Hand-over after my visit to a custom moulding shop, eleven injection machines of 100 to 200 tonnes.

An operator opens the gate each shot to lift out the sprue or moulding by hand. They want a three-axis, top-entry take-out robot, a sprue picker, for each machine. Their one fitter has hand tools and must be able to keep it running with parts any dealer stocks.

**What it must do**
- Lift 3 kg. Grip it level in the mould, turn it down and drop it in a chute.
- Hold the mould open for no more than 3 s. One shot every 12 s, two shifts.
- Report whether it has hold of anything.
- Let nothing drop or swing when current or air fails, or at a stop. A fence with a switched gate surrounds the machine.
- They also mould food lids, so no grease or oil may drip.

**What it must fit**
- Four M16 threads on top of the fixed platen, 224 mm across the machine by 164 mm along it. All distances below are from their centre.
- Mould centre 300 mm to one side; chute 1,200 mm to the same side.
- Gripping places 550 to 850 mm toward the moving platen, down to 450 mm below the platen's top.
- When crossing, the level gripper clears the platen's top by 150 mm.
- Crane rail 2,100 mm above the platen's top.
- Platen carries 200 kg at most.
- Air at 4.9 bar, 8 bar if a regulator fails. 230 V single phase, 16 A.

**Business**
- 60 a year. Works cost below €4,500 without the control cabinet, which is a separate job. The hand panel is ours.
- We are an ordinary small machine builder: machining, fabrication and painting in house. Foundries, plastics moulders, gear cutters, extruders, printing bureaux, spring makers, electronics houses and the usual component dealers are within reach.

# The design

**Reach under a crane rail**

I put x across the machine, y along it and z up from the platen. The gripper has to cross 900 mm, move 300 mm along the machine, and go from 150 mm above the platen to 450 mm below it. The gripper hangs 70 mm below its own pivot, so the lift needs 450 + 150 + 70 = 670 mm.

A swing arm is the cheap layout. To cover 900 mm in a quarter turn it needs a radius of 900/√2 = 640 mm, and the 300 mm gripping range still needs a slide on the turning head. It saves no axis. I choose a fixed beam across the machine, a second beam (the kick beam) on its carriage, and a vertical arm on that.

A telescopic arm would stay lower but needs a second set of guides and a second drive stage. A single arm of 1,341 mm puts its highest point 1,873 mm above the platen at the upper buffer, which passes under the crane rail. The cost aim decides for the single arm.

From buffer to buffer the strokes are 1,128, 460 and 884 mm. The limit switches leave 1,028, 380 and 769 mm.

**Stiffness without castings**

I estimate 55 kg on the traverse, payload included: 27 kg for the carriage and kick beam, 14 kg for the kick carriage and 14 kg for the arm, gripper and load. At the far end, 55 × 9.81 × 1.2 m gives 650 N m. With beam and support it is about 1.0 kN m, and I double that for acceleration. The pair of platen screws away from the load then pulls 2,000/0.242 = 8.3 kN. The kick beam's overhang, 245 N m and doubled too, adds 490/0.182 = 2.7 kN to a pair, so the worst screw bears 5.5 kN; an M16 of class 8.8 yields at 100 kN.

The traverse beam is a 200 × 90 × 5 steel tube. The kick beam's overhang twists it with about 245 N m. Its torsion constant is 9.8 × 10⁶ mm⁴, so 1.1 m of tube turns 0.34 mrad, or 0.30 mm at the gripper. A cast beam would need a pattern for 60 pieces a year. Instead I weld three flat strips to the tube, stress relieve it and mill only the strips. Each has a 2 mm shoulder that lays the rail or rack straight.

The support and pedestal are welded from S235: laser-cut and folded plate, with a square tube as the column. The support is 125 mm deep near the pedestal and steps up to 60 mm beyond it. The step gives the two base connectors a wall to sit in.

The kick beam and arm are 6063 extrusions. At 55 and 80 m a year two dies are a real expense. In return one section gives the kick beam its rail web, slots and closed belt return, and the arm gets screw ports and room for tubes. A 40 × 25 × 2 steel tube under the kick beam adds over a third to its bending stiffness.

**Three drives**

- **Traverse:** a 400 W servo, 7:1 gearhead and 22-tooth module 2 pinion give 1.27 × 7 × 0.95/0.022 = 384 N at 985 mm/s. That is 7.0 m/s² on 55 kg.
- **Kick:** 28 kg moves here. A 200 W servo, 10:1 right-angle gearbox and 30-tooth, 5 mm pitch belt pulley give 0.64 × 10 × 0.95/0.0239 = 255 N at 750 mm/s. A belt runs dry over the mould, and no weight hangs on it.
- **Lift:** 14 kg at 10 m/s² needs 14 × 19.8 = 277 N. A 750 W servo, 10:1 gearhead and 64-tooth pinion give 2.39 × 10 × 0.95/0.064 = 355 N. A belt would be cleaner, but if it broke the arm would fall into the mould. So the arm hangs on steel teeth, with the pinion keyed to its shaft. The motor's brake holds 2.5 × 10/0.064 = 390 N against a weight of 137 N.

Size 20 rails carry the traverse, and size 15 the kick and lift. At the kick's peak of 375 N the lowered arm puts about 130 N m on its two blocks, 136 mm apart, or 960 N each.

**Turning and gripping**

The wrist needs two positions, so a servo there buys nothing. A stock 32 mm air cylinder pulls 0.49 × 691 mm² = 339 N on a 66 mm lever, or 22 N m. When the lift pulls its 525 N peak, the level load asks 3 × 525/14 × 0.174 = 19.6 N m, and the gripper itself adds one or two. Air cushions brake the swing, and a padded stop screw sets the turned position.

A 35 mm piston shuts the lower two of four steel fingers. Less spring and seals it gives 290 N. Levers of 60 and 124 mm make that 140 N at the pads. Pointing down, at a friction of 0.3, they hold 84 N.

One switch sees the piston's stem when the jaws are open. Another sees the tie between the lower fingers when they have shut on nothing. If neither answers, a sprue is held.

The wrist valve shuts both sides of its cylinder when current fails. A pilot-operated non-return valve in the cylinder's front port keeps the wrist level if its tube bursts; a short tube from the rear port opens it for the turn. The grip valve latches and sits behind a non-return valve.

**Making 60 a year**

The two plates that each carry a gearhead and guide blocks are milled from 6061, with their bores and dowel holes in one set-up. Brackets are laser-cut and folded. Those on the carriages and under the lamp stand free and are 4 mm thick; whether they bear a hand's push is to be tried. The hood and the hand panel's shell are sintered PA12, since injection tools would never pay. Motors, gearheads, rails, racks, chains, switches and valves are catalogue parts, which also suits the customer's fitter.

Three cable chains follow the three axes. Four lines run down inside the arm: three air tubes and the sensor cable. The sensors on the kick carriage and arm plug into a box on each, so a switch can be changed without pulling a lead through a chain. A junction board on the main carriage gathers the signals.

**Assembly and service**

The frame goes up first, then rails, carriage, kick drive and kick beam. The belt's ends are clamped before the kick carriage goes on. The arm comes as a bench-built unit with its wrist and gripper. The kick gearbox unscrews from behind, so the kick beam can stay on. A hatch in the support reaches the backs of the connectors. The fitter turns the wrist down before he shuts off the air, or the non-return valve would leave it held up by trapped air alone.

**Against the brief**

- **Payload, 3 kg:** to be tested. The wrist has 22 N m for about 21 with the load's centre at the pads; a load that reaches further out must be lifted more gently. The masses are estimates: if the margin proves too thin, the cylinder must grow or the lift's peak come down. With the fingers down, the lift's rated force asks 350/14 × 3 = 75 N of the 84 N grip, but its peak would ask 112 N. A stop at peak force could shed it. The load therefore stays level until the lift stands still over the chute, and is turned down and let go there, where it asks 3 × 9.81 = 29 N. The lift waits until the jaws are open.
- **Mould and chute, 300 and 1,200 mm:** met; the gripper covers 262 to 1,290 mm.
- **Gripping places, 550 to 850 mm:** met, 506 to 886 mm.
- **Depth, 450 mm:** met, 524 mm.
- **Clearance, 150 mm:** to be checked once the jaws' new spring is worked out. With the present barrel it is 175 mm at the upper limit, so the barrel must grow by less than 25 mm. The arm-up switch answers from about 155 mm, and the gripper's tube may bow a few millimetres lower, so the crossing height is set near the limit, and the switch must move up with a longer barrel. With the fingers down it is 61 mm at most, so the wrist turns only clear of the mould.
- **Crane rail, 2,100 mm:** met, 1,873 mm.
- **Platen threads:** met, 224 × 164 mm.
- **Weight, 200 kg:** about 160 kg by estimate, to be weighed.
- **Mould open, 3 s:** to be tested. Two lifts take 1.2 s, two kicks of 300 mm 1.0 s and the grip 0.2 s, or 2.4 s. The slender arm sways after a kick, and its settling time comes on top.
- **12 s cycle:** to be tested. The same reckoning gives about 6.5 s, and turning the wrist at a standstill, 90° at 180°/s at most, adds at least 0.5 s, but wear over two shifts is open: the life of guides, gears, belt and chains has to be worked out before release.
- **Sensing a part:** missed for thin parts, else to be tested. A 3 mm runner opens the switch's gap from 0.7 to 2.0 mm, past its 1.5 mm range; thinner ones may be missed, and below 3 × 0.8/1.3 = 1.8 mm all are. The gap must be set by trial, only as wide as the switch still sees empty jaws every time: it is sure of no more than 0.81 × 1.5 = 1.2 mm to a flat plate, and the tie is round, so empty jaws could pass for full ones. A gap of 1.0 mm, if it can be had, brings the limit down to 3 × 0.5/1.3 = 1.15 mm. Does the shop grip anything thinner? Then the tie and its switch must move out toward the pads.
- **Failure and stop:** missed in one case. If the gripper's tube bursts past its valve, the spring opens the jaws. A spring must shut them instead, and air open them; spring and barrel have to be worked out, and a longer barrel costs clearance. With 3 kg held fingers down, a stop at the lift's peak force would ask 112 N of the 84 N grip; as the lift stands still until the jaws have let go, the load asks 29 N. If the tube that holds the wrist level bursts, the non-return valve keeps the cylinder's 339 N, of which the load at the lift's peak asks 21/0.066 = 318 N. The lift's brake has the margin. Still to be tested are slow leakage past valves and seals, how far the wrist springs when stopped in mid-turn, whether it turns smoothly past its non-return valve, whether that valve's spring holds back less than the (339 − 318)/691 = 0.03 MPa that the level wrist can spare, and whether the pressure switch gets the wrist's valve shut soon enough when the air fails.
- **No drips:** to be tested. Rails and racks are open, without bellows. The lift pinion runs in a film of tacky food-grade grease, and the air lubricator is filled with food-grade oil too. If a drop falls, the pinion needs a tray under it and the rack, which carries its grease down past the tray, a wiper; or the lubricator must go.
- **Air:** forces are worked at 4.9 bar. At 8 bar the gripper barrel's thinnest wall round the piston, 3 mm, sees 0.8 × 17.5/3 = 4.7 MPa. Its 4 mm roof sees about 1.24 × 0.8 × (17.5/4)² = 19 MPa, and twice that at the stem's hole. 6061-T6 yields at 240 MPa and tires at about 95, so the present barrel holds; the new one needs its own sum. Valves, cylinder and tubes are to be tested at 8 bar.
- **Supply, 16 A:** the motors total 1,350 W; about 9 A by estimate, to be tested.
- **Fence and hand panel:** the panel is drawn, with stop button and enabling switch; the gate's switch joins them in the cabinet, and the chain is to be tested there.
- **Dealers' parts:** missed in part. Motors, rails, switches and seals are stock items; pinions, fingers, the junction board and the gripper's spring are our own, so a spare set of them comes with each robot. This stays open until the shop agrees; otherwise stock parts must replace them. The lower fingers are pressed on their pins, so changing one with hand tools is to be tried.
- **Works cost, €4,500:** not costed; every piece has to be priced before release. The single arm, air wrist, welded frame and catalogue parts serve it; the two dies and the spare set work against it.

**A sprue can still fall**

The jaws' new spring and barrel are not in the model that follows yet, and they hold up its release; the switch's gap can be set at the first trial.

design.py (build123d, millimetres) builds the pieces and their assembly, and ends with product, the parts list, where each made piece names the folder of its shop programs. Part 1 of 5:

FILE: design.py
"""Three-axis top-entry take-out robot (sprue picker) for an injection moulding machine.

x runs along the traverse, -y along the kick beam, z up. Heights count from the machine's fixed platen.
"""
import math
from collections import namedtuple
from functools import cache

from build123d import *


PLATEN_Z = 190  # at mid-stroke the gripper hangs this far below the platen

# Pedestal
FOOT_L, FOOT_W, FOOT_T = 260, 200, 15
FOOT_BOLT_X, FOOT_BOLT_Y = 112, 82  # four M16 into the platen
PLATE_R = 10  # corners of foot and flanges
VENT_D = 60  # opening in foot and flanges
COLUMN_W, COLUMN_H, COLUMN_R = 180, 255, 12
WALL = 6  # column, support and gussets
FOOT_GUSSET_L, FOOT_GUSSET_H, FOOT_GUSSET_Y = 38, 110, 54
GUSSET_TOE = 8  # blunt ends of a gusset, and the clip that clears the weld in its corner
FLANGE_W, FLANGE_T, FLANGE_BOLT_Y = 220, 10, 88
FLANGE_Z = FOOT_T + COLUMN_H

# Support
SUPPORT_Z = FLANGE_Z + 2 * FLANGE_T
SUPPORT_W, SUPPORT_H = 100, 125
SUPPORT_X0, SUPPORT_X1 = -125, 780
STEP_X, STEP_H = 345, 65
BELLY_T = 4
TOP_T, TOP_SIDE, TOP_END = 15, 8, 5  # top plate and how far it overhangs
SUPPORT_GUSSET_X, SUPPORT_GUSSET_L = 67, 58
LOOM_X, LOOM_Z, LOOM_SLOT = 220, 350, (36, 64)  # cable way in the rear side
LEAD_X, LEAD_Z, LEAD_D = 150, 385, 24  # way for the leads of lamp and earth
HATCH_X, HATCH_Z, HATCH_OPENING, HATCH_R, HATCH_LAP = 291, 350, (70, 84), 8, 10  # a hand goes in here to the backs of the base connectors
EARTH_SUPPORT, EARTH_BEAM = (110, 325), (240, 470)  # x and z of the earth screws, on bare spots at the back
EARTH_WASHER_T, LUG_T, LUG_L = 1, 0.8, 17.8
SOCKET_Y, SOCKET_Z, SOCKET_M = 22, 324, 25  # base connectors, M25 x 1.5

# Traverse beam
BEAM_X0, BEAM_X1 = -140, 1310
BEAM_W, BEAM_H, BEAM_R = 200, 90, 10
BEAM_WALL = 5
BEAM_Z = SUPPORT_Z + SUPPORT_H + TOP_T
BEAM_MID = (BEAM_X0 + BEAM_X1) / 2
BEAM_BOLT_X, BEAM_BOLT_Y, ACCESS_D = range(-60, 741, 200), 30, 18
STRIP_L, STRIP_W, STRIP_T, SHOULDER_H = 1440, 30, 10, 2  # seats of rails and rack, milled after welding, each with a shoulder to lay them against
DECK_Z = BEAM_Z + BEAM_H + STRIP_T
TRAVERSE_RAIL_Y = 70
BULKHEAD_T, BULKHEAD_BOLTS = 10, (70, 20)
CAP_T, CAP_H, CAP_CLIP = 8, 145, (35, 22)
CAP_BUFFER_Y, CAP_BUFFER_Z = -45, 562
DOG_L, DOG_W, DOG_H, DOG_PITCH = 200, 12, 10, 160
ZONES = (-530, 410)  # the traverse's middle places over the mould and over the chute: only there may the arm come down
TRAVERSE_BRAKE, KICK_BRAKE, LIFT_BRAKE = 50, 40, (70, 45)  # a limit switch trips this far before its buffer; from full speed the axes stop in 48, 33, 68 (down) and 44 (up)
TRAY_T = 2
TRAY_X0, TRAY_X1, TRAY_Z, TRAY_W, TRAY_LEG, TRAY_LIP = 300, 1260, 504, 87, 30, 20
BRACKET_T, STAY_T, STAY_R = 3, 4, 8  # the stays stand free, and must bear a hand's push
LAMP_X, LAMP_Y, LAMP_Z = -105, 187, 592
LAMP_BRACKET_W, LAMP_BRACKET_STEP, LAMP_BRACKET_OUT, LAMP_BRACKET_Z = 50, 60, 110, (455, 495)
LAMP_D, LAMP_BASE, LAMP_STALK, LAMP_BODY, LAMP_LENS, LAMP_HOLE = 40, 10, 70, 120, 55, 14
GROMMET_LIP = 2
AIR_X, AIR_Y, AIR_Z, AIR_PITCH = 122, -12, 166, 41  # filter regulator, and the lubricator beside it
AIR_INLET, AIR_OUTLET, AIR_HEAD = 123, 80, 38
GAUGE_D, GAUGE_H = 26, 10  # lies flat on the regulator's head
AIR_NECKS = {"bowl": 32, "collar": 26, "knob": 16, "dome": 14, "gauge": 10}  # fine threads
COUPLING_Y, COUPLING_Z, COUPLING_W = -69, 43, 18

# Hand panel: it hangs at the operator's door, outside the fence, on a lead of 5 m; here it stands beside the robot
PANEL_X, PANEL_PLUG_AT = 1480, (1700, -120)
PANEL_L, PANEL_H, PANEL_D, PANEL_R, PANEL_EDGE, PANEL_WALL = 220, 110, 55, 8, 5, 3
PANEL_BOSS, PANEL_BOSS_X, INSERT_D, INSERT_L = 11, 70, 5, 6
PANEL_EYE, PANEL_EYE_D = (40, 26), 12
TERMINAL_L, TERMINAL_H, TERMINAL_T, TERMINAL_BACK = 147, 97, 8, (122, 74, 28)
TERMINAL_X, STOP_X, ENABLE_Z, PANEL_HOLE = -26, 78, 14, 16.4  # terminal, stop button, enabling switch and gland

# Standard guides, motors and gearheads
Guide = namedtuple("Guide", "size high waist m hole head sink top gap wide long body bx by deep")
GUIDE_15 = Guide(15, 15, 11, 4, 4.5, 7.5, 5.3, 28, 4.3, 34, 61.4, 39.4, 26, 26, 5)
GUIDE_20 = Guide(20, 17.5, 14.6, 5, 6, 9.5, 8.5, 30, 4.6, 44, 77.5, 50.5, 36, 32, 6)
RAIL_PITCH = 60
Servo = namedtuple("Servo", "frame flange long cap spigot circle m shaft shaft_l")
TRAVERSE_SERVO = Servo(60, 7, 85, 25, 50, 70, 5, 14, 30)  # 400 W
KICK_SERVO = Servo(60, 7, 55, 25, 50, 70, 5, 14, 30)  # 200 W
LIFT_SERVO = Servo(80, 8, 145, 35, 70, 90, 6, 19, 35)  # 750 W with brake
SERVO_SPIGOT, PLUG_X, PLUG_H, PLUG_L = 3, 11, 12, 20
Gearhead = namedtuple("Gearhead", "d long spigot spigot_l collar collar_l shaft shaft_l key key_l ratio")
TRAVERSE_GEAR = Gearhead(62, 85, 50, 6, 20, 9, 16, 34, 5, 28, 7)
KICK_GEAR = Gearhead(65, 47.5, 40, 4, 17, 38, 14, 29, 5, 25, 10)  # right angle; lengths from the centre of its cube
LIFT_GEAR = Gearhead(80, 76, 60, 5, 25, 13, 20, 25.5, 6, 20, 10)
GEAR_FLANGE, GEAR_FLANGE_T, GEAR_BOLT, ADAPTER_L = 85, 10, 35, 22
KEY_SEAT, KEY_WAY = {5: 3, 6: 3.5}, {5: 2.3, 6: 2.8}  # DIN 6885 depths in shaft and hub
MODULE, PRESSURE = 2, 20  # racks and pinions
RACK_W, RACK_SCREW_Y, RACK_SCREW_PITCH, RACK_SINK = 20, -11, 120, 10
Buffer = namedtuple("Buffer", "d high m stud")
BIG_BUFFER, MID_BUFFER, SMALL_BUFFER = Buffer(25, 20, 6, CAP_T), Buffer(20, 15, 6, 18), Buffer(15, 10, 4, 10)  # the big one's stud is cut flush with the end cap
SWITCH_L, SWITCH_RANGE = {12: 55, 8: 42, 5: 17}, {12: 4, 8: 2, 5: 1.5}  # proximity switches by thread
TRAVERSE_GAP, KICK_GAP, LIFT_GAP, JAW_GAP, PART_GAP = 2, 1.5, 1, 0.5, 0.7  # their air gaps, set by thread and lock nut
BOX_W, BOX_H, BOX_PITCH, BOX_END, BOX_TRUNK = 30, 16, 14, 19, -8  # sensor boxes with M8 sockets
PLUG_AXIS, PLUG_REACH = 12, 18  # the sensors' angled plugs
TIE_T = 2

# Main carriage
CARRIAGE_X0, CARRIAGE_X1, CARRIAGE_Y0, CARRIAGE_Y1, CARRIAGE_T = 503, 785, -100, 118, 15
CARRIAGE_Z = DECK_Z + GUIDE_20.top + CARRIAGE_T
TRAVERSE_BLOCK_X = (640, 745)
TRAVERSE_RACK_L, TRAVERSE_PITCH_Y = 1260, 10
RACK_SHOULDER_Y = TRAVERSE_PITCH_Y + MODULE - RACK_W
TRAVERSE_PINION_X, TRAVERSE_TEETH, TRAVERSE_FACE, TRAVERSE_HUB, TRAVERSE_BACKLASH = 546, 22, 20, 32, 0.15
TRAVERSE_R = MODULE * TRAVERSE_TEETH / 2
TRAVERSE_SET_Z = 26  # set screw in the pinion's hub
ZONE_SWITCHES, LIMIT_SWITCHES = ((520, -44), (765, 26)), ((692, 44), (555, -26))  # x and y: each has a track and a dog of its own
CLEAT_W, CLEAT_T, CLEAT_L, CLEAT_Y, CLEAT_PITCH, CLEAT_HOLE = 35, 5, 60, -45, 34, 22
ROOT_T, ROOT_SCREW_U, ROOT_DOWEL_U, KICK_GEAR_BOLT = 20, (-48, -9), (-62, -32), 26
BELT_WAY_D, BELT_NOTCH = 20, (15, 24)  # ways for the belt through the root plate
TOW_X, TOW_W, TOW_FOOT, TOW_OUT = 622, 55, 25, 65  # bracket that tows the traverse chain
HOOD_X0, HOOD_X1, HOOD_Y0, HOOD_H, HOOD_DROP = 661, 780, -80, 192, 14
HOOD_SWEEP, HOOD_EDGE, HOOD_BROW, HOOD_FALL = 105, 12, 16, 20
HOOD_WALL, HOOD_TAB, HOOD_TAB_X, HOOD_LUG_X, HOOD_LUG_T = 2.5, 14, (685, 755), 700, 4
BOARD_X, BOARD_Y, BOARD_L, BOARD_W, BOARD_T, BOARD_INSET, STANDOFF_H = 737, -34, 74, 80, 1.6, 4, 8
BOARD_HOLE = 3.2
BOARD_SOCKETS = {"J1": (0, 31), "J2": (-29, 8), "J3": (-29, -3), "J4": (-29, -14), "J5": (-29, -25), "J6": (24, 3), "J7": (24, -12), "J8": (24, 18)}
VALVE_X, VALVE_Y, VALVE_L, VALVE_W, VALVE_BASE, VALVE_PORTS = 735, 87, 70, 50, 24, (-23, -13, -3)
VALVE_INLET_Y, VALVE_SCREW_Y, VALVE_EXHAUSTS = 5, 19, (12, 26)

# Kick beam: u runs along x from its face, v along z from its middle
KICK_X, KICK_H, KICK_Y0, KICK_Y1 = 660, 200, -910, 5
KICK_Z = CARRIAGE_Z + KICK_H / 2
CHORD, RECESS = 40, 25
WEB, BOX_U, BOX_WALL, BOX_CLIP = 8, 66, 3, 6
CHORD_V = (KICK_H - CHORD) / 2
T_SLOT = ((4, 0), (4, 4.5), (8, 4.5), (8, 8.5), (4.3, 12.2))  # slot 8 for standard slot nuts: half width and depth
SLOT_LIP = T_SLOT[1][1]
KICK_END_T, KICK_END_W, KICK_END_CLIP = 10, 70, (30, 50)
KICK_RAIL_L, KICK_RAIL_Y, KICK_RAIL_V = 840, -470, 22
BELT_U, BELT_V = -32, -48
BELT_PITCH, BELT_W, BELT_BACK, BELT_LAND, BELT_TOOTH = 5, 15, 1.17, 0.57, 1.94  # HTD 5M
PULLEY_TEETH, PULLEY_FACE, PULLEY_RIM, PULLEY_RIM_T, PULLEY_HUB, PULLEY_HUB_L = 30, 17, 51, 1.5, 33, 8
PULLEY_R = PULLEY_TEETH * BELT_PITCH / (2 * math.pi)
PULLEY_Y = KICK_Y1 + ROOT_T + KICK_GEAR.d / 2
BELT_SPAN = 915
IDLER_Y = PULLEY_Y - BELT_SPAN
IDLER_D, IDLER_FACE, IDLER_RIM, IDLER_W = 42.7, 16, 49, 18  # two flanges keep the belt on
BEARING_608, SHIM_T, SPACER_T = (8, 22, 7), 1, 2
IDLER_GROOVE = (23, 1.1)  # DIN 472
YOKE_W, YOKE_H, YOKE_BACK, YOKE_NOSE, YOKE_BASE, NOTCH_L = 26, 24, 45, 10, 15, 82
YOKE_GAP = 2 * (BEARING_608[2] + SPACER_T) + SHIM_T
STOP_W, STOP_L, STOP_Y, STOP_HOLES = 25, 80, (-778, -77), (32, 66)
SPINE_H, SPINE_WALL, SPINE_Y0, SPINE_Y1 = 25, 2, -872, -102
SPINE_SCREW_Y, KICK_TRAY_SCREW_Y = range(-830, -139, 230), range(-850, -69, 260)
KICK_DOG_L, KICK_DOG_W, KICK_DOG_TONGUE, KICK_DOG_PROUD, KICK_DOG_PITCH = 50, 14, 7.6, 1.5, 30  # the dogs lie in the chords' slots
KICK_TRAY_Y0, KICK_TRAY_Y1, KICK_TRAY_W, KICK_TRAY_LIP = -908, 0, 25, 22

# Kick carriage and vertical drive
SADDLE_X = KICK_X - RECESS + GUIDE_15.top
SADDLE_Y0, SADDLE_Y1, SADDLE_T = -593, -402, 20
SADDLE_CLEAR = 2  # its lower edge passes over the carriage plate when the rear buffer gives
KICK_BLOCK_Y = (-560, -435)
CLAMP_Y, CLAMP_L, CLAMP_T, CLAMP_V, CLAMP_STEP, CLAMP_SCREW_V, CLAMP_PITCH = -497.5, 60, 10, (-56, -31), -39, -35, 20
PAD_V = (-56, -26)
GROOVE_W, GROOVE_D, GROOVE_STOP, CLAMP_LAND = 3.6, 2.1, 0.2, 1.7  # the land squeezes the belt by 0.04
STRIKER_H, STRIKER_T, STRIKER_PITCH, STRIKER_OUT = 20, 8, 45, 10  # it stands out, so that no buffer reaches a ball block
KICK_SWITCH_Y, SADDLE_BOX_Y = -420, -461
DRIVE_X1, DRIVE_T = 875, 25
DRIVE_RECESS_X, DRIVE_RECESS_V, DRIVE_RECESS_D, DRIVE_RECESS_R = 832, 46, 12, 8
DRIVE_SCREW_V, DRIVE_DOWEL_V = (60, 84), 22
LIFT_PINION_X, LIFT_TEETH, LIFT_FACE, LIFT_BACKLASH = 750, 64, 18, 0.2
LIFT_R = MODULE * LIFT_TEETH / 2
HUB_D, HUB_T, END_WASHER_D = 40, 8, 32  # the pinion is longer than the shaft, so that the washer clamps it
LIFT_HOLES, LIFT_HOLE_D, LIFT_HOLE_CIRCLE = 6, 25, 80  # lighten the pinion
LIFT_BLOCK_V = 68
LIFT_SWITCH_X, ARM_UP_Z, LIFT_SWITCH_Z = 823, 597, (763, 617)  # the lower limit faces the top stop's leg; arm-up and the upper limit face the flag
LIFT_BUFFER_X, BUFFER_Y, DRIVE_TIE_X = 820, -606, 769
COVER_T, COVER_R, COVER_D, COVER_Z0, COVER_Z1 = 1.5, 12, 88, 568, 790
COVER_SCREW_V = 20
POST_OUTLINE = ((3, -45), (61, -45), (61, 20), (37, 55), (37, 140), (123, 140), (123, 184), (43, 184), (43, 200), (-45, 200), (-45, 141), (-19, 115), (-19, 3), (3, 3))
POST_OUT, POST_SCREW_Y, POST_SCREW_Z = 88, (15, 48), -28
POST_TIES = ((29, 70), (40, 160))
CHAIN_FOOT_H = 90

# Arm
ARM_X, ARM_W, ARM_D, ARM_Z0, ARM_Z1 = 835, 60, 32, -66, 1275
ARM_Y = SADDLE_Y0 + GUIDE_15.top
ARM_CLIP, ARM_FRONT, ARM_SIDE, ARM_REAR, ARM_PORT, PORT_BOSS = 12, 7, 3, 5, (19, 21), 12
ARM_WAY_D, ARM_WAY_Z = 22, (110, 1180)  # the tubes run inside the arm
LIFT_RAIL_X, LIFT_RAIL_Z, LIFT_RAIL_L = 855, 668, 1200
LIFT_RACK_Z, LIFT_RACK_L = 256, 910
FLAG_X, FLAG_L, FLAG_W, FLAG_H = 825, 70, 15, 25  # stands 5 higher than the rack, which the switches so don't see
TOP_STOP_X, TOP_STOP_Z, TOP_STOP_W, TOP_STOP_H, TOP_STOP_L = 820, 1269, 20, 15, 56  # its head passes beside the cover; the leg under it is as high as the flag, and takes the blow's moment
TOP_STOP_SCREW_Z, TOP_STOP_DOWEL_Z, TOP_STOP_DOWEL = (-68, -50, -32), -12, 8
TOP_STOP_RELIEF_D, TOP_STOP_RELIEF_L = 8, 25  # the leg's foot passes the pinion when the buffer gives
ARM_BOX_Z = -18
MAST_X, MAST_Z0, MAST_Z1, MAST_W, MAST_LEG, MAST_CUT = 836, 1235, 1463, 42, 28, 45
MAST_SCREW_X, MAST_SCREW_Z = 820, (1245, 1265)
BAND_Z, BAND_H, BAND_X, BAND_R, BAND_LAP = 1355, 50, 691.5, 12, 18  # wide enough for the chain's whole bend, which comes into it when the arm is up

# Wrist: places are (y, z) from its axis
WRIST_Y, WRIST_Z, WRIST_TURN = -592, -120, 90
CRANK_PIN = (-60, 32)
CYLINDER_Y, CYLINDER_BORE, CYLINDER_STROKE, CYLINDER_L, LINK_L, LINK_START = -598, 32, 90, 169, 68, 29  # lengths: pivot to front face, and from there to the crank pin and the link
CYLINDER_D, CYLINDER_TUBE, CYLINDER_CAP, CYLINDER_NOSE = 37.5, 33.6, 20, (26, 13)
CYLINDER_PIN, CYLINDER_EYE, CYLINDER_EYE_W, CYLINDER_NECK = 10, 12, 16, 15
CUSHION_L, NEEDLE_D, NEEDLE_SINK, NEEDLE_SOCKET = 14, 5, 1, 2  # an air cushion at each end brakes the wrist before its stop, and is set by a needle screw in the cap
ROD_D, ROD_OUT, ROD_M, ROD_PITCH, ROD_THREAD = 12, 45, 10, 1.25, 22
CYLINDER_LEAN = math.asin((CYLINDER_Y - WRIST_Y - CRANK_PIN[0]) / (CYLINDER_L + LINK_L))
CYLINDER_Z = WRIST_Z + CRANK_PIN[1] + (CYLINDER_L + LINK_L) * math.cos(CYLINDER_LEAN)
ROD_TRAVEL = round(math.dist((CYLINDER_Y - WRIST_Y, CYLINDER_Z - WRIST_Z), (-CRANK_PIN[1], CRANK_PIN[0])) - CYLINDER_L - LINK_L, 2)
REED_L, REED_H, REED_W, REED_SLIT, CYLINDER_ELBOW_H, BARREL_ELBOW_H = 22, 8, 8, 1, 13, 12
PILOT_H, PILOT_OUT = 29, 34  # the non-return valve's pilot connector, and how far its tube stands out in front, clear of the reed switches' leads
CLEVIS_X0, CLEVIS_X1, CLEVIS_OUT, CLEVIS_BASE, CLEVIS_FLOOR, CLEVIS_Z = 812, 847, 48, 12, 16, (-47, -10, 12)
CLEVIS_SCREW_Z, SIDE_PLAY = (-39, -22), 0.2
LINK_D, LINK_EYE_W, LINK_FLATS = 14, 8, 13
LINK_THREAD, LINK_CORE, LINK_NOSE = 18, 8.8, 2.5  # level is set by this thread, with the piston against the rear cap
FORK_T, FORK_R, FORK_HEEL, FORK_FILLET, FORK_GAP = 10, 12, 30, 10, 42.2
WRIST_STOP_X, WRIST_STOP_Y, WRIST_STOP_M, WRIST_STOP_L, WRIST_STOP_HEAD, WRIST_STOP_PAD = 9.5, 28, 6, 20, 3.75, (9, 5)  # sets the turned position, 3 mm before the cylinder's end
WRIST_PIN, WRIST_BUSH, WRIST_BUSH_L, WRIST_BUSH_RIM = 10, 12, 9, 18
BUSH_OVER = 0.03  # plastic bushes are oversize, and close to E10 in an H7 seat: 0.01 to 0.08 of play on the m6 pins

# Gripper
GRIP_W, GRIP_FLOOR, GRIP_REAR, GRIP_SLOT_Z, GRIP_R, NOSE_Z = 28, -38, 22, 21, 6, 0
GRIP_OUTLINE = ((GRIP_REAR, GRIP_FLOOR, 0), (GRIP_REAR, 14), (-51, 14), (-51, 41), (-69, 41), (-69, NOSE_Z), (-112, NOSE_Z, 2), (-112, -10, 2), (-71, -10), (-43, GRIP_FLOOR))
FINGER_T, FINGER_PLAY, JAW_OPEN, NOTCH, NOTCH_PITCH = 6, 0.1, 7.7, 1.2, 3.2
UPPER_FINGER = ((14, -9.5), (14, 12), (-76, 19), (-184, 12), (-184, 0), (-164, 0), (-161, 3), (-30, -9.5))
LOWER_FINGER = ((69, -17), (69, -2), (0, 7), (-111, 15), (-114, 18), (-134, 18), (-134, 7), (-5, -13))  # from its pivot, shut
FINGER_SCREWS_AT = ((-24, 1), (-48, 1))
JAW_PIVOT, JAW_PIN, JAW_BUSH, JAW_BUSH_L = (-50, -18), 6, 8, 10
JAW_TIE = (-54, 2.5)  # from the pivot: joins the lower fingers, and is the part switch's target
STEM_Y, STEM_PIN = 10, 5
JAW_STROKE = round((STEM_Y - JAW_PIVOT[0]) * math.tan(math.radians(JAW_OPEN)), 3)
STEM_SLOT_Z, STEM_SLOT_L, STEM_SLOT_W = -22, 8, 6.5
JAW_SLOT_AT, JAW_SLOT_L = Rot(0, 0, -JAW_OPEN) * Pos(STEM_Y - JAW_PIVOT[0], 0), 2
BARREL_D, BARREL_L, BARREL_EDGE = 42, 32, 0.7
NECK_GROOVE, NECK_SET_Z, NECK_SET_L, PLUG_VENT = (18, 4.15), 4, 5, 3  # the barrel is turned until its port faces the side, clear of the fork, and locked by a set screw in this groove
BARREL_BORE, BARREL_ROOF, NECK_D, NECK_L, STEM_D, PORT_DOWN, PORT_FLAT = 35, 4, 20, 8, 10, 7, 20.5
ELBOW_DIP, BUNDLE_D, BUNDLE_OUT = 30, 10, (26, 34)  # the barrel's elbow points back and down; a sleeve behind it binds the switches' leads to the tube, and all three cross the wrist in a free bow
PLUG_D, PLUG_T, PLUG_DOWN, PLUG_HUB, PLUG_POCKET, PLUG_FLOOR, CLIP_GROOVE, CLIP_T = 36, 2.5, 25, 25, 5, 2, 38, 1.5
PISTON_DOWN, PISTON_T, PISTON_COLLAR, STEM_TOP, STEM_RING_Z = 10, 6, 26, -12, 16
PISTON_RING, STEM_RING = (31.5, 2, 31.45, 2.65), (7.5, 1.5, 7.4, 2)  # O-ring bore and cord, groove root and width; squeezed 11 and 13%
SPRING_D, SPRING_WIRE, SPRING_COILS, SPRING_FREE, SPRING_POCKET = 21, 2, 4, 36, 10  # 71 to 119 N, against 20 N of seal friction and 60 N at break-out
SPRING_L = PLUG_DOWN + PLUG_POCKET - PISTON_DOWN - PISTON_T + SPRING_POCKET
# A sprue is held when neither switch answers. The jaw switch faces the stem only with the jaws open. The part switch faces the tie only when they are shut on nothing:
# a runner of 3 mm opens its gap from 0.7 to 2.
JAW_SWITCH_Z, PART_SWITCH_Y = STEM_TOP - 2, JAW_PIVOT[0] + JAW_TIE[0]

# Cable chains: the turn at each hinge, in degrees
Chain = namedtuple("Chain", "pitch high wide bar dot m bolt turns")
CHAIN_WALL = 1.5  # a chain is drawn as one piece, without its hinges and tie combs
BEND = (15, 30, 30, 30, 30, 30, 15)
TRAVERSE_CHAIN = Chain(36.5, 35, 55, 19, 11, 4, 15, (0,) * 9 + BEND + (0,) * 9)
KICK_CHAIN = Chain(36.5, 35, 55, 19, 11, 4, 15, (0,) * 23 + BEND + (0,) * 7)
LIFT_CHAIN = Chain(18, 17, 32, 9, 0, 3, 7, (0,) * 16 + (17.25,) * 10 + (12.5,) + (0,) * 41 + (-5,))  # bends to R60
TRAVERSE_CHAIN_X, TRAVERSE_CHAIN_Y, KICK_CHAIN_X, LIFT_CHAIN_Z = 610, 153, 627.5, 1299

# Strokes, from buffer to buffer
TRAVERSE_RANGE = [BEAM_X0 + BIG_BUFFER.high - CARRIAGE_X0, BEAM_X1 - BIG_BUFFER.high - CARRIAGE_X1]
KICK_RANGE = [STOP_Y[0] + MID_BUFFER.high + STRIKER_OUT - SADDLE_Y0, STOP_Y[1] - MID_BUFFER.high - STRIKER_OUT - SADDLE_Y1]
LIFT_RANGE = [KICK_Z + KICK_H / 2 - TOP_STOP_Z + BIG_BUFFER.high, round(KICK_Z - KICK_H / 2 - CYLINDER_Z - CLEVIS_Z[2] - SMALL_BUFFER.high, 2)]
TOP_STOP_LEG = TOP_STOP_Z + LIFT_RANGE[0] + LIFT_BRAKE[0] - LIFT_SWITCH_Z[0]

# Threads and fits
PITCH = {3: 0.5, 4: 0.7, 5: 0.8, 6: 1, 8: 1.25, 10: 1.5, 12: 1.75, 16: 2}
CORE = {3: 2.5, 4: 3.3, 5: 4.2, 6: 5, 8: 6.8, 10: 8.5}
CLEAR = {3: 3.4, 4: 4.5, 5: 5.5, 6: 6.6, 8: 9, 10: 11, 12: 13.5, 16: 18}
COUNTERBORE = {4: 8, 5: 10, 6: 11, 8: 15}
CAP_HEAD = {3: 5.5, 4: 7, 5: 8.5, 6: 10, 8: 13, 10: 16, 16: 24}
BUTTON_HEAD = {3: (5.7, 1.65), 4: (7.6, 2.2), 5: (9.5, 2.75), 6: (10.5, 3.3)}
SOCKET = {3: 2.5, 4: 3, 5: 4, 6: 5, 8: 6, 10: 8, 16: 14}
SMALL_SOCKET = {3: 2, 4: 2.5, 5: 3, 6: 4, 8: 5}
FLATS = {4: 7, 5: 8, 6: 10, 8: 13, 10: 16, 12: 18}
PRESS, BEARING_PRESS, SLIP, RUN, LEAD_IN = 0.02, 0.01, 0.03, 0.05, 0.5

RIGHT, LEFT, BACK, FRONT, UP, DOWN = (1, 0, 0), (-1, 0, 0), (0, 1, 0), (0, -1, 0), (0, 0, 1), (0, 0, -1)
STAND, HANG = (Align.CENTER, Align.CENTER, Align.MIN), (Align.CENTER, Align.CENTER, Align.MAX)
SIDES = (-1, 1)


def spot(x, y, z, up=UP, along=None):
    """A place whose z points along up."""
    return Location(Plane((x, y, z), x_dir=along or (BACK if up[0] else RIGHT), z_dir=up))


def at(x, y, z, up=UP, along=None):
    """A place in the robot."""
    return spot(x, y, z + PLATEN_Z, up, along)


def within(place, places):
    """Places in the robot, as the piece that stands at place has them."""
    return [place.inverse() * other for other in places]


def lower(places, depth):
    return [place * Pos(0, 0, -depth) for place in places]


def corners(place, x, y, z=0):
    return [place * Pos(i * x, j * y, z) for i in SIDES for j in SIDES]


def slab(x0, x1, y0, y1, z0, z1, mode=Mode.ADD):
    with Locations(((x0 + x1) / 2, (y0 + y1) / 2, (z0 + z1) / 2)):
        Box(abs(x1 - x0), abs(y1 - y0), abs(z1 - z0), mode=mode)


def rod(d, z0, z1, place=Location(), mode=Mode.ADD):
    with Locations(place * Pos(0, 0, (z0 + z1) / 2)):
        Cylinder(d / 2, abs(z1 - z0), mode=mode)


def drill(places, d, deep):
    with Locations(*places):
        Cylinder(d / 2, deep, align=HANG, mode=Mode.SUBTRACT)


def countersink(places, d, mouth):
    with Locations(*places):
        Cone(d / 2, mouth / 2, (mouth - d) / 2, align=HANG, mode=Mode.SUBTRACT)


def seat(places, d, deep):
    """A reamed or bored hole with its lead-in."""
    drill(places, d, deep)
    countersink(places, d, d + 2 * LEAD_IN)


def tap(places, m, deep):
    """A blind thread, with the core hole two pitches deeper."""
    drill(places, m, deep)
    drill(places, CORE[m], deep + 2 * PITCH[m])


def outline(points, plane=Plane.XY, radius=0):
    """A closed outline. A point's third number, or else radius, rounds its corner."""
    with BuildSketch(plane) as sketch:
        Polygon(*[point[:2] for point in points], align=None)
        for x, y, r in [(*point, radius)[:3] for point in points]:
            if r:
                fillet(sketch.vertices().sort_by_distance((x, y, 0))[0], r)
    return sketch.sketch


def folded(points, t, plane, radius=None):
    """The section of a bent sheet: points run along one face, and the metal lies to their left."""
    r = radius or t
    ways = [(Vector(b) - Vector(a)).normalized() for a, b in zip(points, points[1:])]
    near, far = [], []
    for point, a, b in zip(points, ways[:1] + ways, ways + ways[-1:]):
        turn = a.cross(b).Z
        other = Vector(point) + Vector(-a.Y - b.Y, a.X + b.X) * (t / (1 + a.dot(b)))
        radii = (0, 0) if abs(turn) < 1e-6 else (r + t, r) if turn > 0 else (r, r + t)
        near.append((*point, radii[0]))
        far.append((other.X, other.Y, radii[1]))
    return outline(near + far[::-1], plane)


def hexagon(flats, z0, z1, mode=Mode.ADD):
    with BuildSketch(Plane.XY.offset(z0)) as sketch:
        RegularPolygon(flats / 2, 6, major_radius=False)
    extrude(sketch.sketch, z1 - z0, mode=mode)


CAP, BUTTON, FLUSH, HEX = "ISO4762", "ISO7380", "ISO10642", "ISO4017"


class Screws:
    """A set of like screws: where their heads bear, how much they clamp, and how deep they are sunk."""

    def __init__(self, kind, m, length, grip, seats, sink=0):
        self.kind, self.m, self.length, self.grip, self.seats, self.sink = kind, m, length, grip, seats, sink

    @property
    def screw(self):
        return make_screw(self.kind, self.m, self.length)

    def holes(self, place):
        """Cuts their clearance holes in the piece that stands at place."""
        seats = within(place, self.seats)
        drill(seats, CLEAR[self.m], self.grip)
        if self.sink:
            drill(lower(seats, -self.sink), COUNTERBORE[self.m], self.sink)
        if self.kind == FLUSH:
            countersink(seats, CLEAR[self.m], 2.24 * self.m)

    def threads(self, place, through=0):
        """Cuts their threads, blind or through a wall."""
        mouths = lower(within(place, self.seats), self.grip)
        if through:
            drill(mouths, self.m, through)
        else:
            tap(mouths, self.m, math.ceil(self.length - self.grip + 1.5 * PITCH[self.m]))


def rail_holes(length):
    return [RAIL_PITCH * (k + 0.5) - length / 2 for k in range(length // RAIL_PITCH)]


def rack_holes(length):
    count = length // RACK_SCREW_PITCH + (length % RACK_SCREW_PITCH > 0)
    return [length / 2 + RACK_SCREW_PITCH * (k - (count - 1) / 2) for k in range(count)]


def rail_screws(guide, rails, length):
    grip = guide.high - guide.sink
    return Screws(CAP, guide.m, 16, grip, [rail * Pos(x, 0, grip) for rail in rails for x in rail_holes(length)])


def block_screws(guide, blocks, plate, length):
    grip = length - guide.deep + 0.5
    return Screws(CAP, guide.m, length, grip, [s for block in blocks for s in corners(block, guide.bx / 2, guide.by / 2, guide.top + grip)], plate - grip)


def rack_screws(rack, length):
    return Screws(CAP, 5, 16, RACK_W - RACK_SINK, [rack * Pos(x, RACK_SCREW_Y, RACK_W - RACK_SINK) for x in rack_holes(length)])


def servo_bolts(servo, place=Location(), z=0):
    return corners(place, servo.circle / math.sqrt(8), servo.circle / math.sqrt(8), z)


def servo_screws(servo, place):
    return Screws(CAP, servo.m, 16, servo.flange, servo_bolts(servo, place, servo.flange))


def key_place(gear):
    """Where the key lies on a gearhead's output shaft."""
    return spot(gear.shaft / 2 - KEY_SEAT[gear.key], 0, -gear.collar_l - gear.shaft_l / 2, RIGHT, UP)


def mesh_angle(along_rack, r):
    """The turn that sets a pinion's first tooth in the rack's nearest gap; a rack starts in a gap."""
    return math.degrees(math.remainder(along_rack, math.pi * MODULE) / r)


def limit_dogs(stroke, brake, length):
    """The axis's places at which its two limit switches stand over the middles of their dogs."""
    return [end + side * (length / 2 - brake) for side, end in zip(SIDES, stroke)]


def box_length(ways):
    return BOX_PITCH * (ways - 1) + 2 * BOX_END


def box_sockets(ways, place=Location()):
    return [place * Pos(BOX_PITCH * (k - (ways - 1) / 2), 0, BOX_H) for k in range(ways)]


def box_screws(ways, place):
    return Screws(CAP, 4, 20, BOX_H, [place * Pos(side * (box_length(ways) / 2 - 6), 0, BOX_H) for side in SIDES])


def chain_links(chain):
    """The middle of each link; the chain starts at the origin along x and bends toward y."""
    place, links = Location(), []
    for turn in (0, *chain.turns):
        links.append(place * Rot(0, 0, turn) * Pos(chain.pitch / 2, 0, 0))
        place = links[-1] * Pos(chain.pitch / 2, 0, 0)
    return links


def chain_floors(chain, sides):
    """The inner faces of the two end links' floors; side 1 is toward the bend's centre."""
    links = chain_links(chain)
    return [link * spot(0, side * (chain.high / 2 - CHAIN_WALL), 0, (0, -side, 0)) for link, side in zip((links[0], links[-1]), sides)]


def chain_screws(chain, place, sides):
    """One set for each end link."""
    return [Screws(BUTTON, chain.m, 6, CHAIN_WALL, [place * floor * Pos(0, side * chain.bolt, 0) for side in SIDES]) for floor in chain_floors(chain, sides)]


# Places on the frame
FOOT_AT, COLUMN_AT, SUPPORT_AT = at(0, 0, 0), at(0, 0, FOOT_T), at(0, 0, SUPPORT_Z)
FLANGES_AT = [at(0, 0, FLANGE_Z), at(0, 0, FLANGE_Z + FLANGE_T)]
FOOT_GUSSETS_AT = [at(i * COLUMN_W / 2, j * FOOT_GUSSET_Y, FOOT_T, UP, (i, 0, 0)) for i in SIDES for j in SIDES]
SUPPORT_GUSSETS_AT = [at(i * SUPPORT_GUSSET_X, j * SUPPORT_W / 2, SUPPORT_Z, UP, (0, j, 0)) for i in SIDES for j in SIDES]
FRONT_SIDE_AT, REAR_SIDE_AT = at(0, WALL - SUPPORT_W / 2, SUPPORT_Z), at(0, SUPPORT_W / 2, SUPPORT_Z)
SUPPORT_END_AT, BELLY_AT, TOP_AT = at(SUPPORT_X0, 0, SUPPORT_Z), at(STEP_X, 0, SUPPORT_Z), at(0, 0, BEAM_Z - TOP_T)
SOCKETS_AT = [at(STEP_X, side * SOCKET_Y, SOCKET_Z, RIGHT) for side in SIDES]
BEAM_AT = at(BEAM_MID, 0, BEAM_Z + BEAM_H / 2)
RAIL_STRIPS_AT = [at(BEAM_MID, side * TRAVERSE_RAIL_Y, DECK_Z) for side in SIDES]
RACK_STRIP_AT = at(BEAM_MID, 0, DECK_Z)
TRAVERSE_RACK_AT = at(BEAM_MID - STRIP_L / 2, TRAVERSE_PITCH_Y, DECK_Z)
BULKHEADS_AT = [at(x, 0, BEAM_Z + BEAM_H / 2, way) for x, way in ((BEAM_X0, LEFT), (BEAM_X1, RIGHT))]
LEFT_CAP_AT, RIGHT_CAP_AT = at(BEAM_X0 - CAP_T, 0, BEAM_Z), at(BEAM_X1, 0, BEAM_Z)
TRAVERSE_BUFFERS_AT = [at(x, CAP_BUFFER_Y, CAP_BUFFER_Z, way) for x, way in ((BEAM_X0, RIGHT), (BEAM_X1, LEFT))]
DOGS_AT = [at(x + middle, y, BEAM_Z + BEAM_H) for (x, y), middle in zip(ZONE_SWITCHES + LIMIT_SWITCHES, [*ZONES, *limit_dogs(TRAVERSE_RANGE, TRAVERSE_BRAKE, DOG_L)])]
HATCH_AT = at(HATCH_X, SUPPORT_W / 2, HATCH_Z, BACK)
TRAY_AT = at(TRAY_X0, BEAM_W / 2, TRAY_Z)
LAMP_BRACKET_AT, LAMP_AT = at(LAMP_X, BEAM_W / 2, LAMP_BRACKET_Z[1]), at(LAMP_X, LAMP_Y, LAMP_Z)
PANEL_AT = spot(PANEL_X, 0, PANEL_H / 2, FRONT)
TERMINAL_AT, STOP_AT = PANEL_AT * Pos(TERMINAL_X, 0, PANEL_D), PANEL_AT * Pos(STOP_X, 0, PANEL_D)
EARTHS_AT = [at(EARTH_SUPPORT[0], SUPPORT_W / 2, EARTH_SUPPORT[1], BACK, UP), at(EARTH_BEAM[0], BEAM_W / 2, EARTH_BEAM[1], BACK, DOWN)]
PANEL_LEAD, ENABLE_HOLE = spot(PANEL_L / 2, 0, PANEL_D / 2, RIGHT), spot(-PANEL_L / 2, 0, ENABLE_Z, LEFT)
INSERTS_AT = corners(PANEL_AT * spot(0, 0, 0, DOWN), PANEL_BOSS_X, PANEL_H / 2 - PANEL_BOSS / 2 - 1)
AIR_AT, COUPLING_AT = at(AIR_X, AIR_Y, AIR_Z), at(-COLUMN_W / 2, COUPLING_Y, COUPLING_Z)
GAUGE_PORT = spot(AIR_HEAD / 2, 0, 0, RIGHT)
TRAVERSE_CHAIN_AT = at(TRAVERSE_CHAIN_X, TRAVERSE_CHAIN_Y, TRAY_Z + TRAVERSE_CHAIN.high / 2, FRONT, RIGHT)
CHAIN_RISE = chain_links(TRAVERSE_CHAIN)[-1].position.Y

PLATEN_SCREWS = Screws(CAP, 16, 40, FOOT_T, corners(FOOT_AT, FOOT_BOLT_X, FOOT_BOLT_Y, FOOT_T))
WASHER_T = 2.5
FLANGE_BOLTS = Screws(HEX, 12, 45, 2 * (FLANGE_T + WASHER_T), corners(SUPPORT_AT, FOOT_BOLT_X, FLANGE_BOLT_Y, WASHER_T))
BEAM_SCREWS = Screws(CAP, 10, 20, BEAM_WALL, [at(x, side * BEAM_BOLT_Y, BEAM_Z + BEAM_WALL) for x in BEAM_BOLT_X for side in SIDES])
TRAVERSE_RAIL_SCREWS = rail_screws(GUIDE_20, RAIL_STRIPS_AT, STRIP_L)
TRAVERSE_RACK_SCREWS = rack_screws(TRAVERSE_RACK_AT, TRAVERSE_RACK_L)
CAP_SCREWS = Screws(FLUSH, 8, 20, CAP_T, [s for place in BULKHEADS_AT for s in corners(place, *BULKHEAD_BOLTS, CAP_T)])
DOG_SCREWS = Screws(FLUSH, 4, 16, DOG_H, [dog * Pos(side * DOG_PITCH / 2, 0, DOG_H) for dog in DOGS_AT for side in SIDES])
HATCH_SCREWS = Screws(BUTTON, 4, 8, TRAY_T, corners(HATCH_AT, *[(side + HATCH_LAP) / 2 - 1 for side in HATCH_OPENING], TRAY_T))
TRAY_SCREWS = Screws(BUTTON, 5, 8, TRAY_T, [at(x, BEAM_W / 2 + TRAY_T, TRAY_Z - 20, BACK) for x in range(TRAY_X0 + 30, TRAY_X1, 300)])
LAMP_BRACKET_SCREWS = Screws(BUTTON, 5, 10, STAY_T, [at(LAMP_X + side * 14, BEAM_W / 2 + STAY_T, LAMP_BRACKET_Z[0] + 12, BACK) for side in SIDES])
LAMP_SCREWS = Screws(BUTTON, 4, 12, STAY_T, [at(LAMP_X + side * 14, LAMP_Y, LAMP_Z - STAY_T, DOWN) for side in SIDES])
PANEL_SCREWS = Screws(BUTTON, 4, 8, TRAY_T, lower(INSERTS_AT, -TRAY_T))
TERMINAL_SCREWS = Screws(CAP, 3, 8, PANEL_WALL, corners(TERMINAL_AT * spot(0, 0, -PANEL_WALL, DOWN), 68, 42))
AIR_SCREWS = Screws(CAP, 5, 10, BRACKET_T, [at(COLUMN_W / 2 + BRACKET_T, AIR_Y + y, AIR_Z + 29, RIGHT) for y in (-30, AIR_PITCH + 30)])
COUPLING_SCREW = Screws(CAP, 5, 25, COUPLING_W, [COUPLING_AT * spot(-COUPLING_W, 0, 15, LEFT)])
TRAVERSE_CHAIN_SCREWS = chain_screws(TRAVERSE_CHAIN, TRAVERSE_CHAIN_AT, (-1, 1))
ANCHOR_SCREWS = Screws(BUTTON, TRAVERSE_CHAIN.m, 10, CHAIN_WALL + TRAY_T, TRAVERSE_CHAIN_SCREWS[0].seats)  # with nuts, as the tray is too thin to tap
EARTH_SCREWS = Screws(CAP, 5, 8, EARTH_WASHER_T + LUG_T, lower(EARTHS_AT, -EARTH_WASHER_T - LUG_T))

# Places on the main carriage
CARRIAGE_AT = at(KICK_X, 0, CARRIAGE_Z)
TRAVERSE_BLOCKS_AT = [at(x, side * TRAVERSE_RAIL_Y, DECK_Z) for side in SIDES for x in TRAVERSE_BLOCK_X]
TRAVERSE_GEAR_AT = at(TRAVERSE_PINION_X, TRAVERSE_PITCH_Y + TRAVERSE_R, CARRIAGE_Z)
TRAVERSE_SERVO_AT = TRAVERSE_GEAR_AT * Pos(0, 0, TRAVERSE_GEAR.long)
TRAVERSE_SHAFT_AT = TRAVERSE_GEAR_AT * Rot(0, 0, -90 - mesh_angle(TRAVERSE_PINION_X - TRAVERSE_RACK_AT.position.X, TRAVERSE_R))
TRAVERSE_PINION_AT = TRAVERSE_SHAFT_AT * Pos(0, 0, -TRAVERSE_GEAR.collar_l - TRAVERSE_GEAR.shaft_l)
TRAVERSE_SWITCHES_AT = [at(x, y, BEAM_Z + BEAM_H + DOG_H + TRAVERSE_GAP) for x, y in ZONE_SWITCHES + LIMIT_SWITCHES]
TRAVERSE_NUTS_AT = [at(x, y, CARRIAGE_Z) for x, y in ZONE_SWITCHES + LIMIT_SWITCHES]
CLEATS_AT = [at(KICK_X, CLEAT_Y, CARRIAGE_Z), at(KICK_X - CHORD, CLEAT_Y, CARRIAGE_Z, UP, LEFT)]
KICK_AT, ROOT_AT, KICK_END_AT = at(KICK_X, 0, KICK_Z), at(KICK_X, KICK_Y1, KICK_Z), at(KICK_X, KICK_Y0, KICK_Z)
ROOT_DOWELS_AT = [at(KICK_X + u, KICK_Y1 + ROOT_T / 2, CARRIAGE_Z) for u in ROOT_DOWEL_U]
KICK_GEAR_AT = at(KICK_X + BELT_U, PULLEY_Y, KICK_Z)
KICK_INPUT_AT = KICK_GEAR_AT * spot(0, 0, 0, RIGHT, DOWN)
KICK_SERVO_AT = KICK_INPUT_AT * Pos(0, 0, KICK_GEAR.long)
BELT_AT = at(KICK_X + BELT_U, PULLEY_Y, KICK_Z + BELT_V, UP, FRONT)
KICK_SHAFT_AT = KICK_GEAR_AT * Rot(0, 0, 90)
PULLEY_AT = KICK_SHAFT_AT * Pos(0, 0, BELT_V - PULLEY_FACE / 2 - PULLEY_RIM_T - PULLEY_HUB_L)
IDLER_AT = at(KICK_X + BELT_U, IDLER_Y, KICK_Z + BELT_V)
KICK_RAILS_AT = [at(KICK_X - RECESS, KICK_RAIL_Y, KICK_Z + side * KICK_RAIL_V, RIGHT) for side in SIDES]
KICK_STOPS_AT = [at(KICK_X - RECESS, y, KICK_Z, RIGHT, way) for y, way in zip(STOP_Y, (FRONT, BACK))]
KICK_BUFFERS_AT = [stop * spot(0, 0, STOP_W / 2, LEFT) for stop in KICK_STOPS_AT]
SPINE_AT = at(KICK_X - CHORD / 2, SPINE_Y0, CARRIAGE_Z - SPINE_H / 2)
KICK_TRAY_AT = at(KICK_X - CHORD, KICK_TRAY_Y0, KICK_Z + KICK_H / 2)
KICK_DOGS_AT = [at(KICK_X, KICK_SWITCH_Y + middle, KICK_Z - side * CHORD_V, RIGHT) for side, middle in zip(SIDES, limit_dogs(KICK_RANGE, KICK_BRAKE, KICK_DOG_L))]
KICK_DOG_SCREWS_AT = [dog * Pos(side * KICK_DOG_PITCH / 2, 0, KICK_DOG_PROUD) for dog in KICK_DOGS_AT for side in SIDES]
TOW_AT, HOOD_AT = at(TOW_X, CARRIAGE_Y1, CARRIAGE_Z), at(HOOD_X0, 0, CARRIAGE_Z)
BOARD_AT, VALVES_AT = at(BOARD_X, BOARD_Y, CARRIAGE_Z + STANDOFF_H), at(VALVE_X, VALVE_Y, CARRIAGE_Z)
STANDOFFS_AT = corners(BOARD_AT, BOARD_L / 2 - BOARD_INSET, BOARD_W / 2 - BOARD_INSET, -STANDOFF_H)
KICK_CHAIN_AT = at(KICK_CHAIN_X, KICK_Y1 + (ROOT_T + KICK_CHAIN.pitch) / 2, KICK_Z + (KICK_H + KICK_CHAIN.high) / 2, LEFT, FRONT)

TRAVERSE_BLOCK_SCREWS = block_screws(GUIDE_20, TRAVERSE_BLOCKS_AT, CARRIAGE_T, 12)
TRAVERSE_GEAR_SCREWS = Screws(CAP, 6, 20, GEAR_FLANGE_T, corners(TRAVERSE_GEAR_AT, GEAR_BOLT, GEAR_BOLT, GEAR_FLANGE_T))
TRAVERSE_SERVO_SCREWS = servo_screws(TRAVERSE_SERVO, TRAVERSE_SERVO_AT)
CLEAT_FOOT_SCREWS = Screws(CAP, 6, 16, CLEAT_T, [cleat * Pos(CLEAT_HOLE, side * CLEAT_PITCH / 2, CLEAT_T) for cleat in CLEATS_AT for side in SIDES])
CLEAT_SCREWS = Screws(CAP, 6, 16, CLEAT_T, [cleat * spot(CLEAT_T, side * CLEAT_PITCH / 2, CHORD / 2, RIGHT) for cleat in CLEATS_AT for side in SIDES])
ROOT_SCREWS = Screws(CAP, 8, 20, 6, [at(KICK_X + u, KICK_Y1 + ROOT_T / 2, CARRIAGE_Z - 6, DOWN) for u in ROOT_SCREW_U], CARRIAGE_T - 6)
KICK_GEAR_SCREWS = Screws(CAP, 6, 80, KICK_GEAR.d, corners(ROOT_AT * spot(BELT_U, ROOT_T + KICK_GEAR.d, 0, BACK), KICK_GEAR_BOLT, KICK_GEAR_BOLT))  # from behind, so that the kick beam can stay on
KICK_SERVO_SCREWS = servo_screws(KICK_SERVO, KICK_SERVO_AT)
KICK_ROOT_SCREWS = Screws(CAP, 8, 40, ROOT_T, [ROOT_AT * spot(-CHORD / 2, ROOT_T, side * CHORD_V, BACK) for side in SIDES])
KICK_PORT_SCREW = Screws(CAP, 6, 35, ROOT_T, [ROOT_AT * spot(BELT_U, ROOT_T, -BELT_V, BACK)])
KICK_END_SCREWS = Screws(FLUSH, 8, 25, KICK_END_T, [KICK_END_AT * spot(-CHORD / 2, -KICK_END_T, side * CHORD_V, FRONT) for side in SIDES])
KICK_TIP_SCREW, TENSION_SCREW = [Screws(CAP, 6, 30, KICK_END_T, [KICK_END_AT * spot(BELT_U, -KICK_END_T, v, FRONT)]) for v in (-BELT_V, BELT_V)]
KICK_RAIL_SCREWS = rail_screws(GUIDE_15, KICK_RAILS_AT, KICK_RAIL_L)
KICK_STOP_SCREWS = Screws(CAP, 6, 25, 17, [stop * Pos(x, 0, 17) for stop in KICK_STOPS_AT for x in STOP_HOLES], STOP_W - 17)
SPINE_SCREWS = Screws(CAP, 6, 12, SPINE_WALL, [at(KICK_X - CHORD / 2, y, CARRIAGE_Z - SPINE_WALL, DOWN, BACK) for y in SPINE_SCREW_Y])
KICK_TRAY_SCREWS = Screws(BUTTON, 6, 12, TRAY_T, [at(KICK_X - CHORD - TRAY_T, y, KICK_Z + CHORD_V, LEFT) for y in KICK_TRAY_SCREW_Y])
SLOT_NUTS_AT = [p for s in (CLEAT_SCREWS, SPINE_SCREWS, KICK_TRAY_SCREWS) for p in lower(s.seats, s.grip + SLOT_LIP)]

TOW_SCREWS = Screws(BUTTON, 5, 12, STAY_T, [TOW_AT * Pos(side * 15, 7 - TOW_FOOT, STAY_T) for side in SIDES])
HOOD_SCREWS = Screws(BUTTON, 4, 12, HOOD_WALL, [at(x, CARRIAGE_Y1 + HOOD_WALL, CARRIAGE_Z - CARRIAGE_T / 2, BACK) for x in HOOD_TAB_X])
HOOD_LUG_SCREW = Screws(BUTTON, 4, 12, HOOD_LUG_T, [at(HOOD_LUG_X, HOOD_Y0 - HOOD_TAB / 2, CARRIAGE_Z + HOOD_LUG_T)])
BOARD_SCREWS = Screws(CAP, 3, 6, BOARD_T, lower(STANDOFFS_AT, -STANDOFF_H - BOARD_T))
VALVE_SCREWS = Screws(CAP, 4, 35, VALVE_BASE, [VALVES_AT * Pos(side * (VALVE_L / 2 - 5), VALVE_SCREW_Y, VALVE_BASE) for side in SIDES])
KICK_CHAIN_SCREWS = chain_screws(KICK_CHAIN, KICK_CHAIN_AT, (-1, -1))

# Places on the kick carriage
SADDLE_AT = DRIVE_AT = at(SADDLE_X, SADDLE_Y0, KICK_Z)
SADDLE_FACE, DRIVE_FACE, BELT_FACE = SADDLE_X + SADDLE_T, SADDLE_Y0 - DRIVE_T, KICK_X + BELT_U + PULLEY_R + BELT_BACK
PAD_T = round(SADDLE_X - BELT_FACE)
KICK_BLOCKS_AT = [at(KICK_X - RECESS, y, KICK_Z + side * KICK_RAIL_V, RIGHT) for side in SIDES for y in KICK_BLOCK_Y]
CLAMP_AT = at(SADDLE_X - PAD_T, CLAMP_Y, KICK_Z, RIGHT)
STRIKER_AT = at(SADDLE_X, (SADDLE_Y0 + SADDLE_Y1) / 2, KICK_Z)
KICK_SWITCHES_AT = [at(KICK_X + KICK_DOG_PROUD + KICK_GAP, KICK_SWITCH_Y, KICK_Z - side * CHORD_V, RIGHT) for side in SIDES]
KICK_NUTS_AT = lower(KICK_SWITCHES_AT, KICK_X + KICK_DOG_PROUD + KICK_GAP - SADDLE_FACE)
SADDLE_BOX_AT = at(SADDLE_FACE, SADDLE_BOX_Y, KICK_Z, RIGHT, UP)
SADDLE_PLUGS_AT = [socket * Rot(0, 0, turn) for socket, turn in zip(box_sockets(6, SADDLE_BOX_AT), (90, 90, 90, -90, -90))]
DRIVE_DOWELS_AT = [DRIVE_AT * spot(SADDLE_T / 2, 0, side * DRIVE_DOWEL_V, BACK) for side in SIDES]
LIFT_GEAR_AT = at(LIFT_PINION_X, DRIVE_FACE + DRIVE_RECESS_D, KICK_Z, FRONT)
LIFT_SERVO_AT = LIFT_GEAR_AT * Pos(0, 0, LIFT_GEAR.long)
LIFT_SHAFT_AT = LIFT_GEAR_AT * Rot(0, 0, -mesh_angle(KICK_Z - LIFT_RACK_Z, LIFT_R))
LIFT_PINION_AT = LIFT_SHAFT_AT * spot(0, 0, -LIFT_GEAR.collar_l - HUB_T, DOWN)
END_WASHER_AT = LIFT_PINION_AT * Pos(0, 0, LIFT_FACE)
LIFT_BLOCKS_AT = [at(LIFT_RAIL_X, ARM_Y, KICK_Z + side * LIFT_BLOCK_V, FRONT, UP) for side in SIDES]
LIFT_SWITCHES_AT = [at(LIFT_SWITCH_X, ARM_Y - FLAG_H - LIFT_GAP, z, FRONT) for z in (ARM_UP_Z, *LIFT_SWITCH_Z)]
LIFT_NUTS_AT = [at(LIFT_SWITCH_X, DRIVE_FACE, z, FRONT, UP) for z in (ARM_UP_Z, *LIFT_SWITCH_Z)]
LIFT_BUFFER_AT = at(LIFT_BUFFER_X, BUFFER_Y, KICK_Z - KICK_H / 2, DOWN)
COVER_AT, POST_AT = at(DRIVE_X1, DRIVE_FACE, COVER_Z0), at(SADDLE_FACE, SADDLE_Y0, KICK_Z + KICK_H / 2)
LIFT_CHAIN_Y = ARM_Y + ARM_D + MAST_W / 2
LIFT_CHAIN_AT = at(MAST_X - BRACKET_T - LIFT_CHAIN.high / 2, LIFT_CHAIN_Y, LIFT_CHAIN_Z, FRONT, UP)
LIFT_CHAIN_END = (LIFT_CHAIN_AT * chain_links(LIFT_CHAIN)[-1]).position.X
CHAIN_FOOT_AT = at(SADDLE_X, LIFT_CHAIN_Y, KICK_Z + KICK_H / 2)
TIES_AT = [POST_AT * spot(STAY_T, y, z, RIGHT, UP) for y, z in POST_TIES] + [at(DRIVE_TIE_X, BUFFER_Y, KICK_Z - KICK_H / 2, DOWN)]

KICK_BLOCK_SCREWS = block_screws(GUIDE_15, KICK_BLOCKS_AT, SADDLE_T, 20)
CLAMP_SCREWS = Screws(CAP, 4, 35, SADDLE_T + PAD_T - 4.5, [at(SADDLE_FACE - 4.5, CLAMP_Y + k * CLAMP_PITCH, KICK_Z + CLAMP_SCREW_V, RIGHT) for k in (-1, 0, 1)], 4.5)
JOINT_SCREWS = Screws(FLUSH, 3, 16, PAD_T, [at(SADDLE_X, CLAMP_Y + side * CLAMP_PITCH / 2, KICK_Z + CLAMP_SCREW_V, RIGHT) for side in SIDES])  # join the belt's ends before the saddle goes on
STRIKER_SCREWS = Screws(CAP, 4, 25, SADDLE_T - 4.5, [STRIKER_AT * spot(SADDLE_T - 4.5, side * STRIKER_PITCH / 2, 0, RIGHT) for side in SIDES], 4.5)
DRIVE_SCREWS = Screws(CAP, 8, 30, 16, [DRIVE_AT * spot(SADDLE_T / 2, -16, side * v, FRONT) for side in SIDES for v in DRIVE_SCREW_V], DRIVE_T - 16)
LIFT_GEAR_SCREWS = Screws(CAP, 6, 25, DRIVE_T - DRIVE_RECESS_D, corners(at(LIFT_PINION_X, SADDLE_Y0, KICK_Z, BACK), GEAR_BOLT / math.sqrt(2), GEAR_BOLT / math.sqrt(2)))
LIFT_SERVO_SCREWS = servo_screws(LIFT_SERVO, LIFT_SERVO_AT)
SADDLE_BOX_SCREWS = box_screws(6, SADDLE_BOX_AT)
POST_TIE_SCREWS, DRIVE_TIE_SCREW = [Screws(BUTTON, 4, 8, TIE_T, lower(places, -TIE_T)) for places in (TIES_AT[:2], TIES_AT[2:])]
SHAFT_SCREW = Screws(CAP, 6, 16, STAY_T, [END_WASHER_AT * Pos(0, 0, STAY_T)])
LIFT_BLOCK_SCREWS = block_screws(GUIDE_15, LIFT_BLOCKS_AT, DRIVE_T, 20)
COVER_SCREWS = Screws(BUTTON, 4, 10, COVER_T, [at(LIFT_RAIL_X, DRIVE_FACE - COVER_T, KICK_Z + side * COVER_SCREW_V, FRONT) for side in SIDES])
POST_SCREWS = Screws(BUTTON, 6, 16, STAY_T, [POST_AT * spot(STAY_T, y, POST_SCREW_Z, RIGHT) for y in POST_SCREW_Y])
CHAIN_FOOT_SCREWS = Screws(BUTTON, 5, 12, STAY_T, [CHAIN_FOOT_AT * Pos(SADDLE_T / 2, side * 8, STAY_T) for side in SIDES])
LIFT_CHAIN_SCREWS = chain_screws(LIFT_CHAIN, LIFT_CHAIN_AT, (-1, 1))

# Places on arm, wrist and gripper
ARM_AT = at(ARM_X, ARM_Y, ARM_Z0)
LIFT_RAIL_AT = at(LIFT_RAIL_X, ARM_Y, LIFT_RAIL_Z, FRONT, UP)
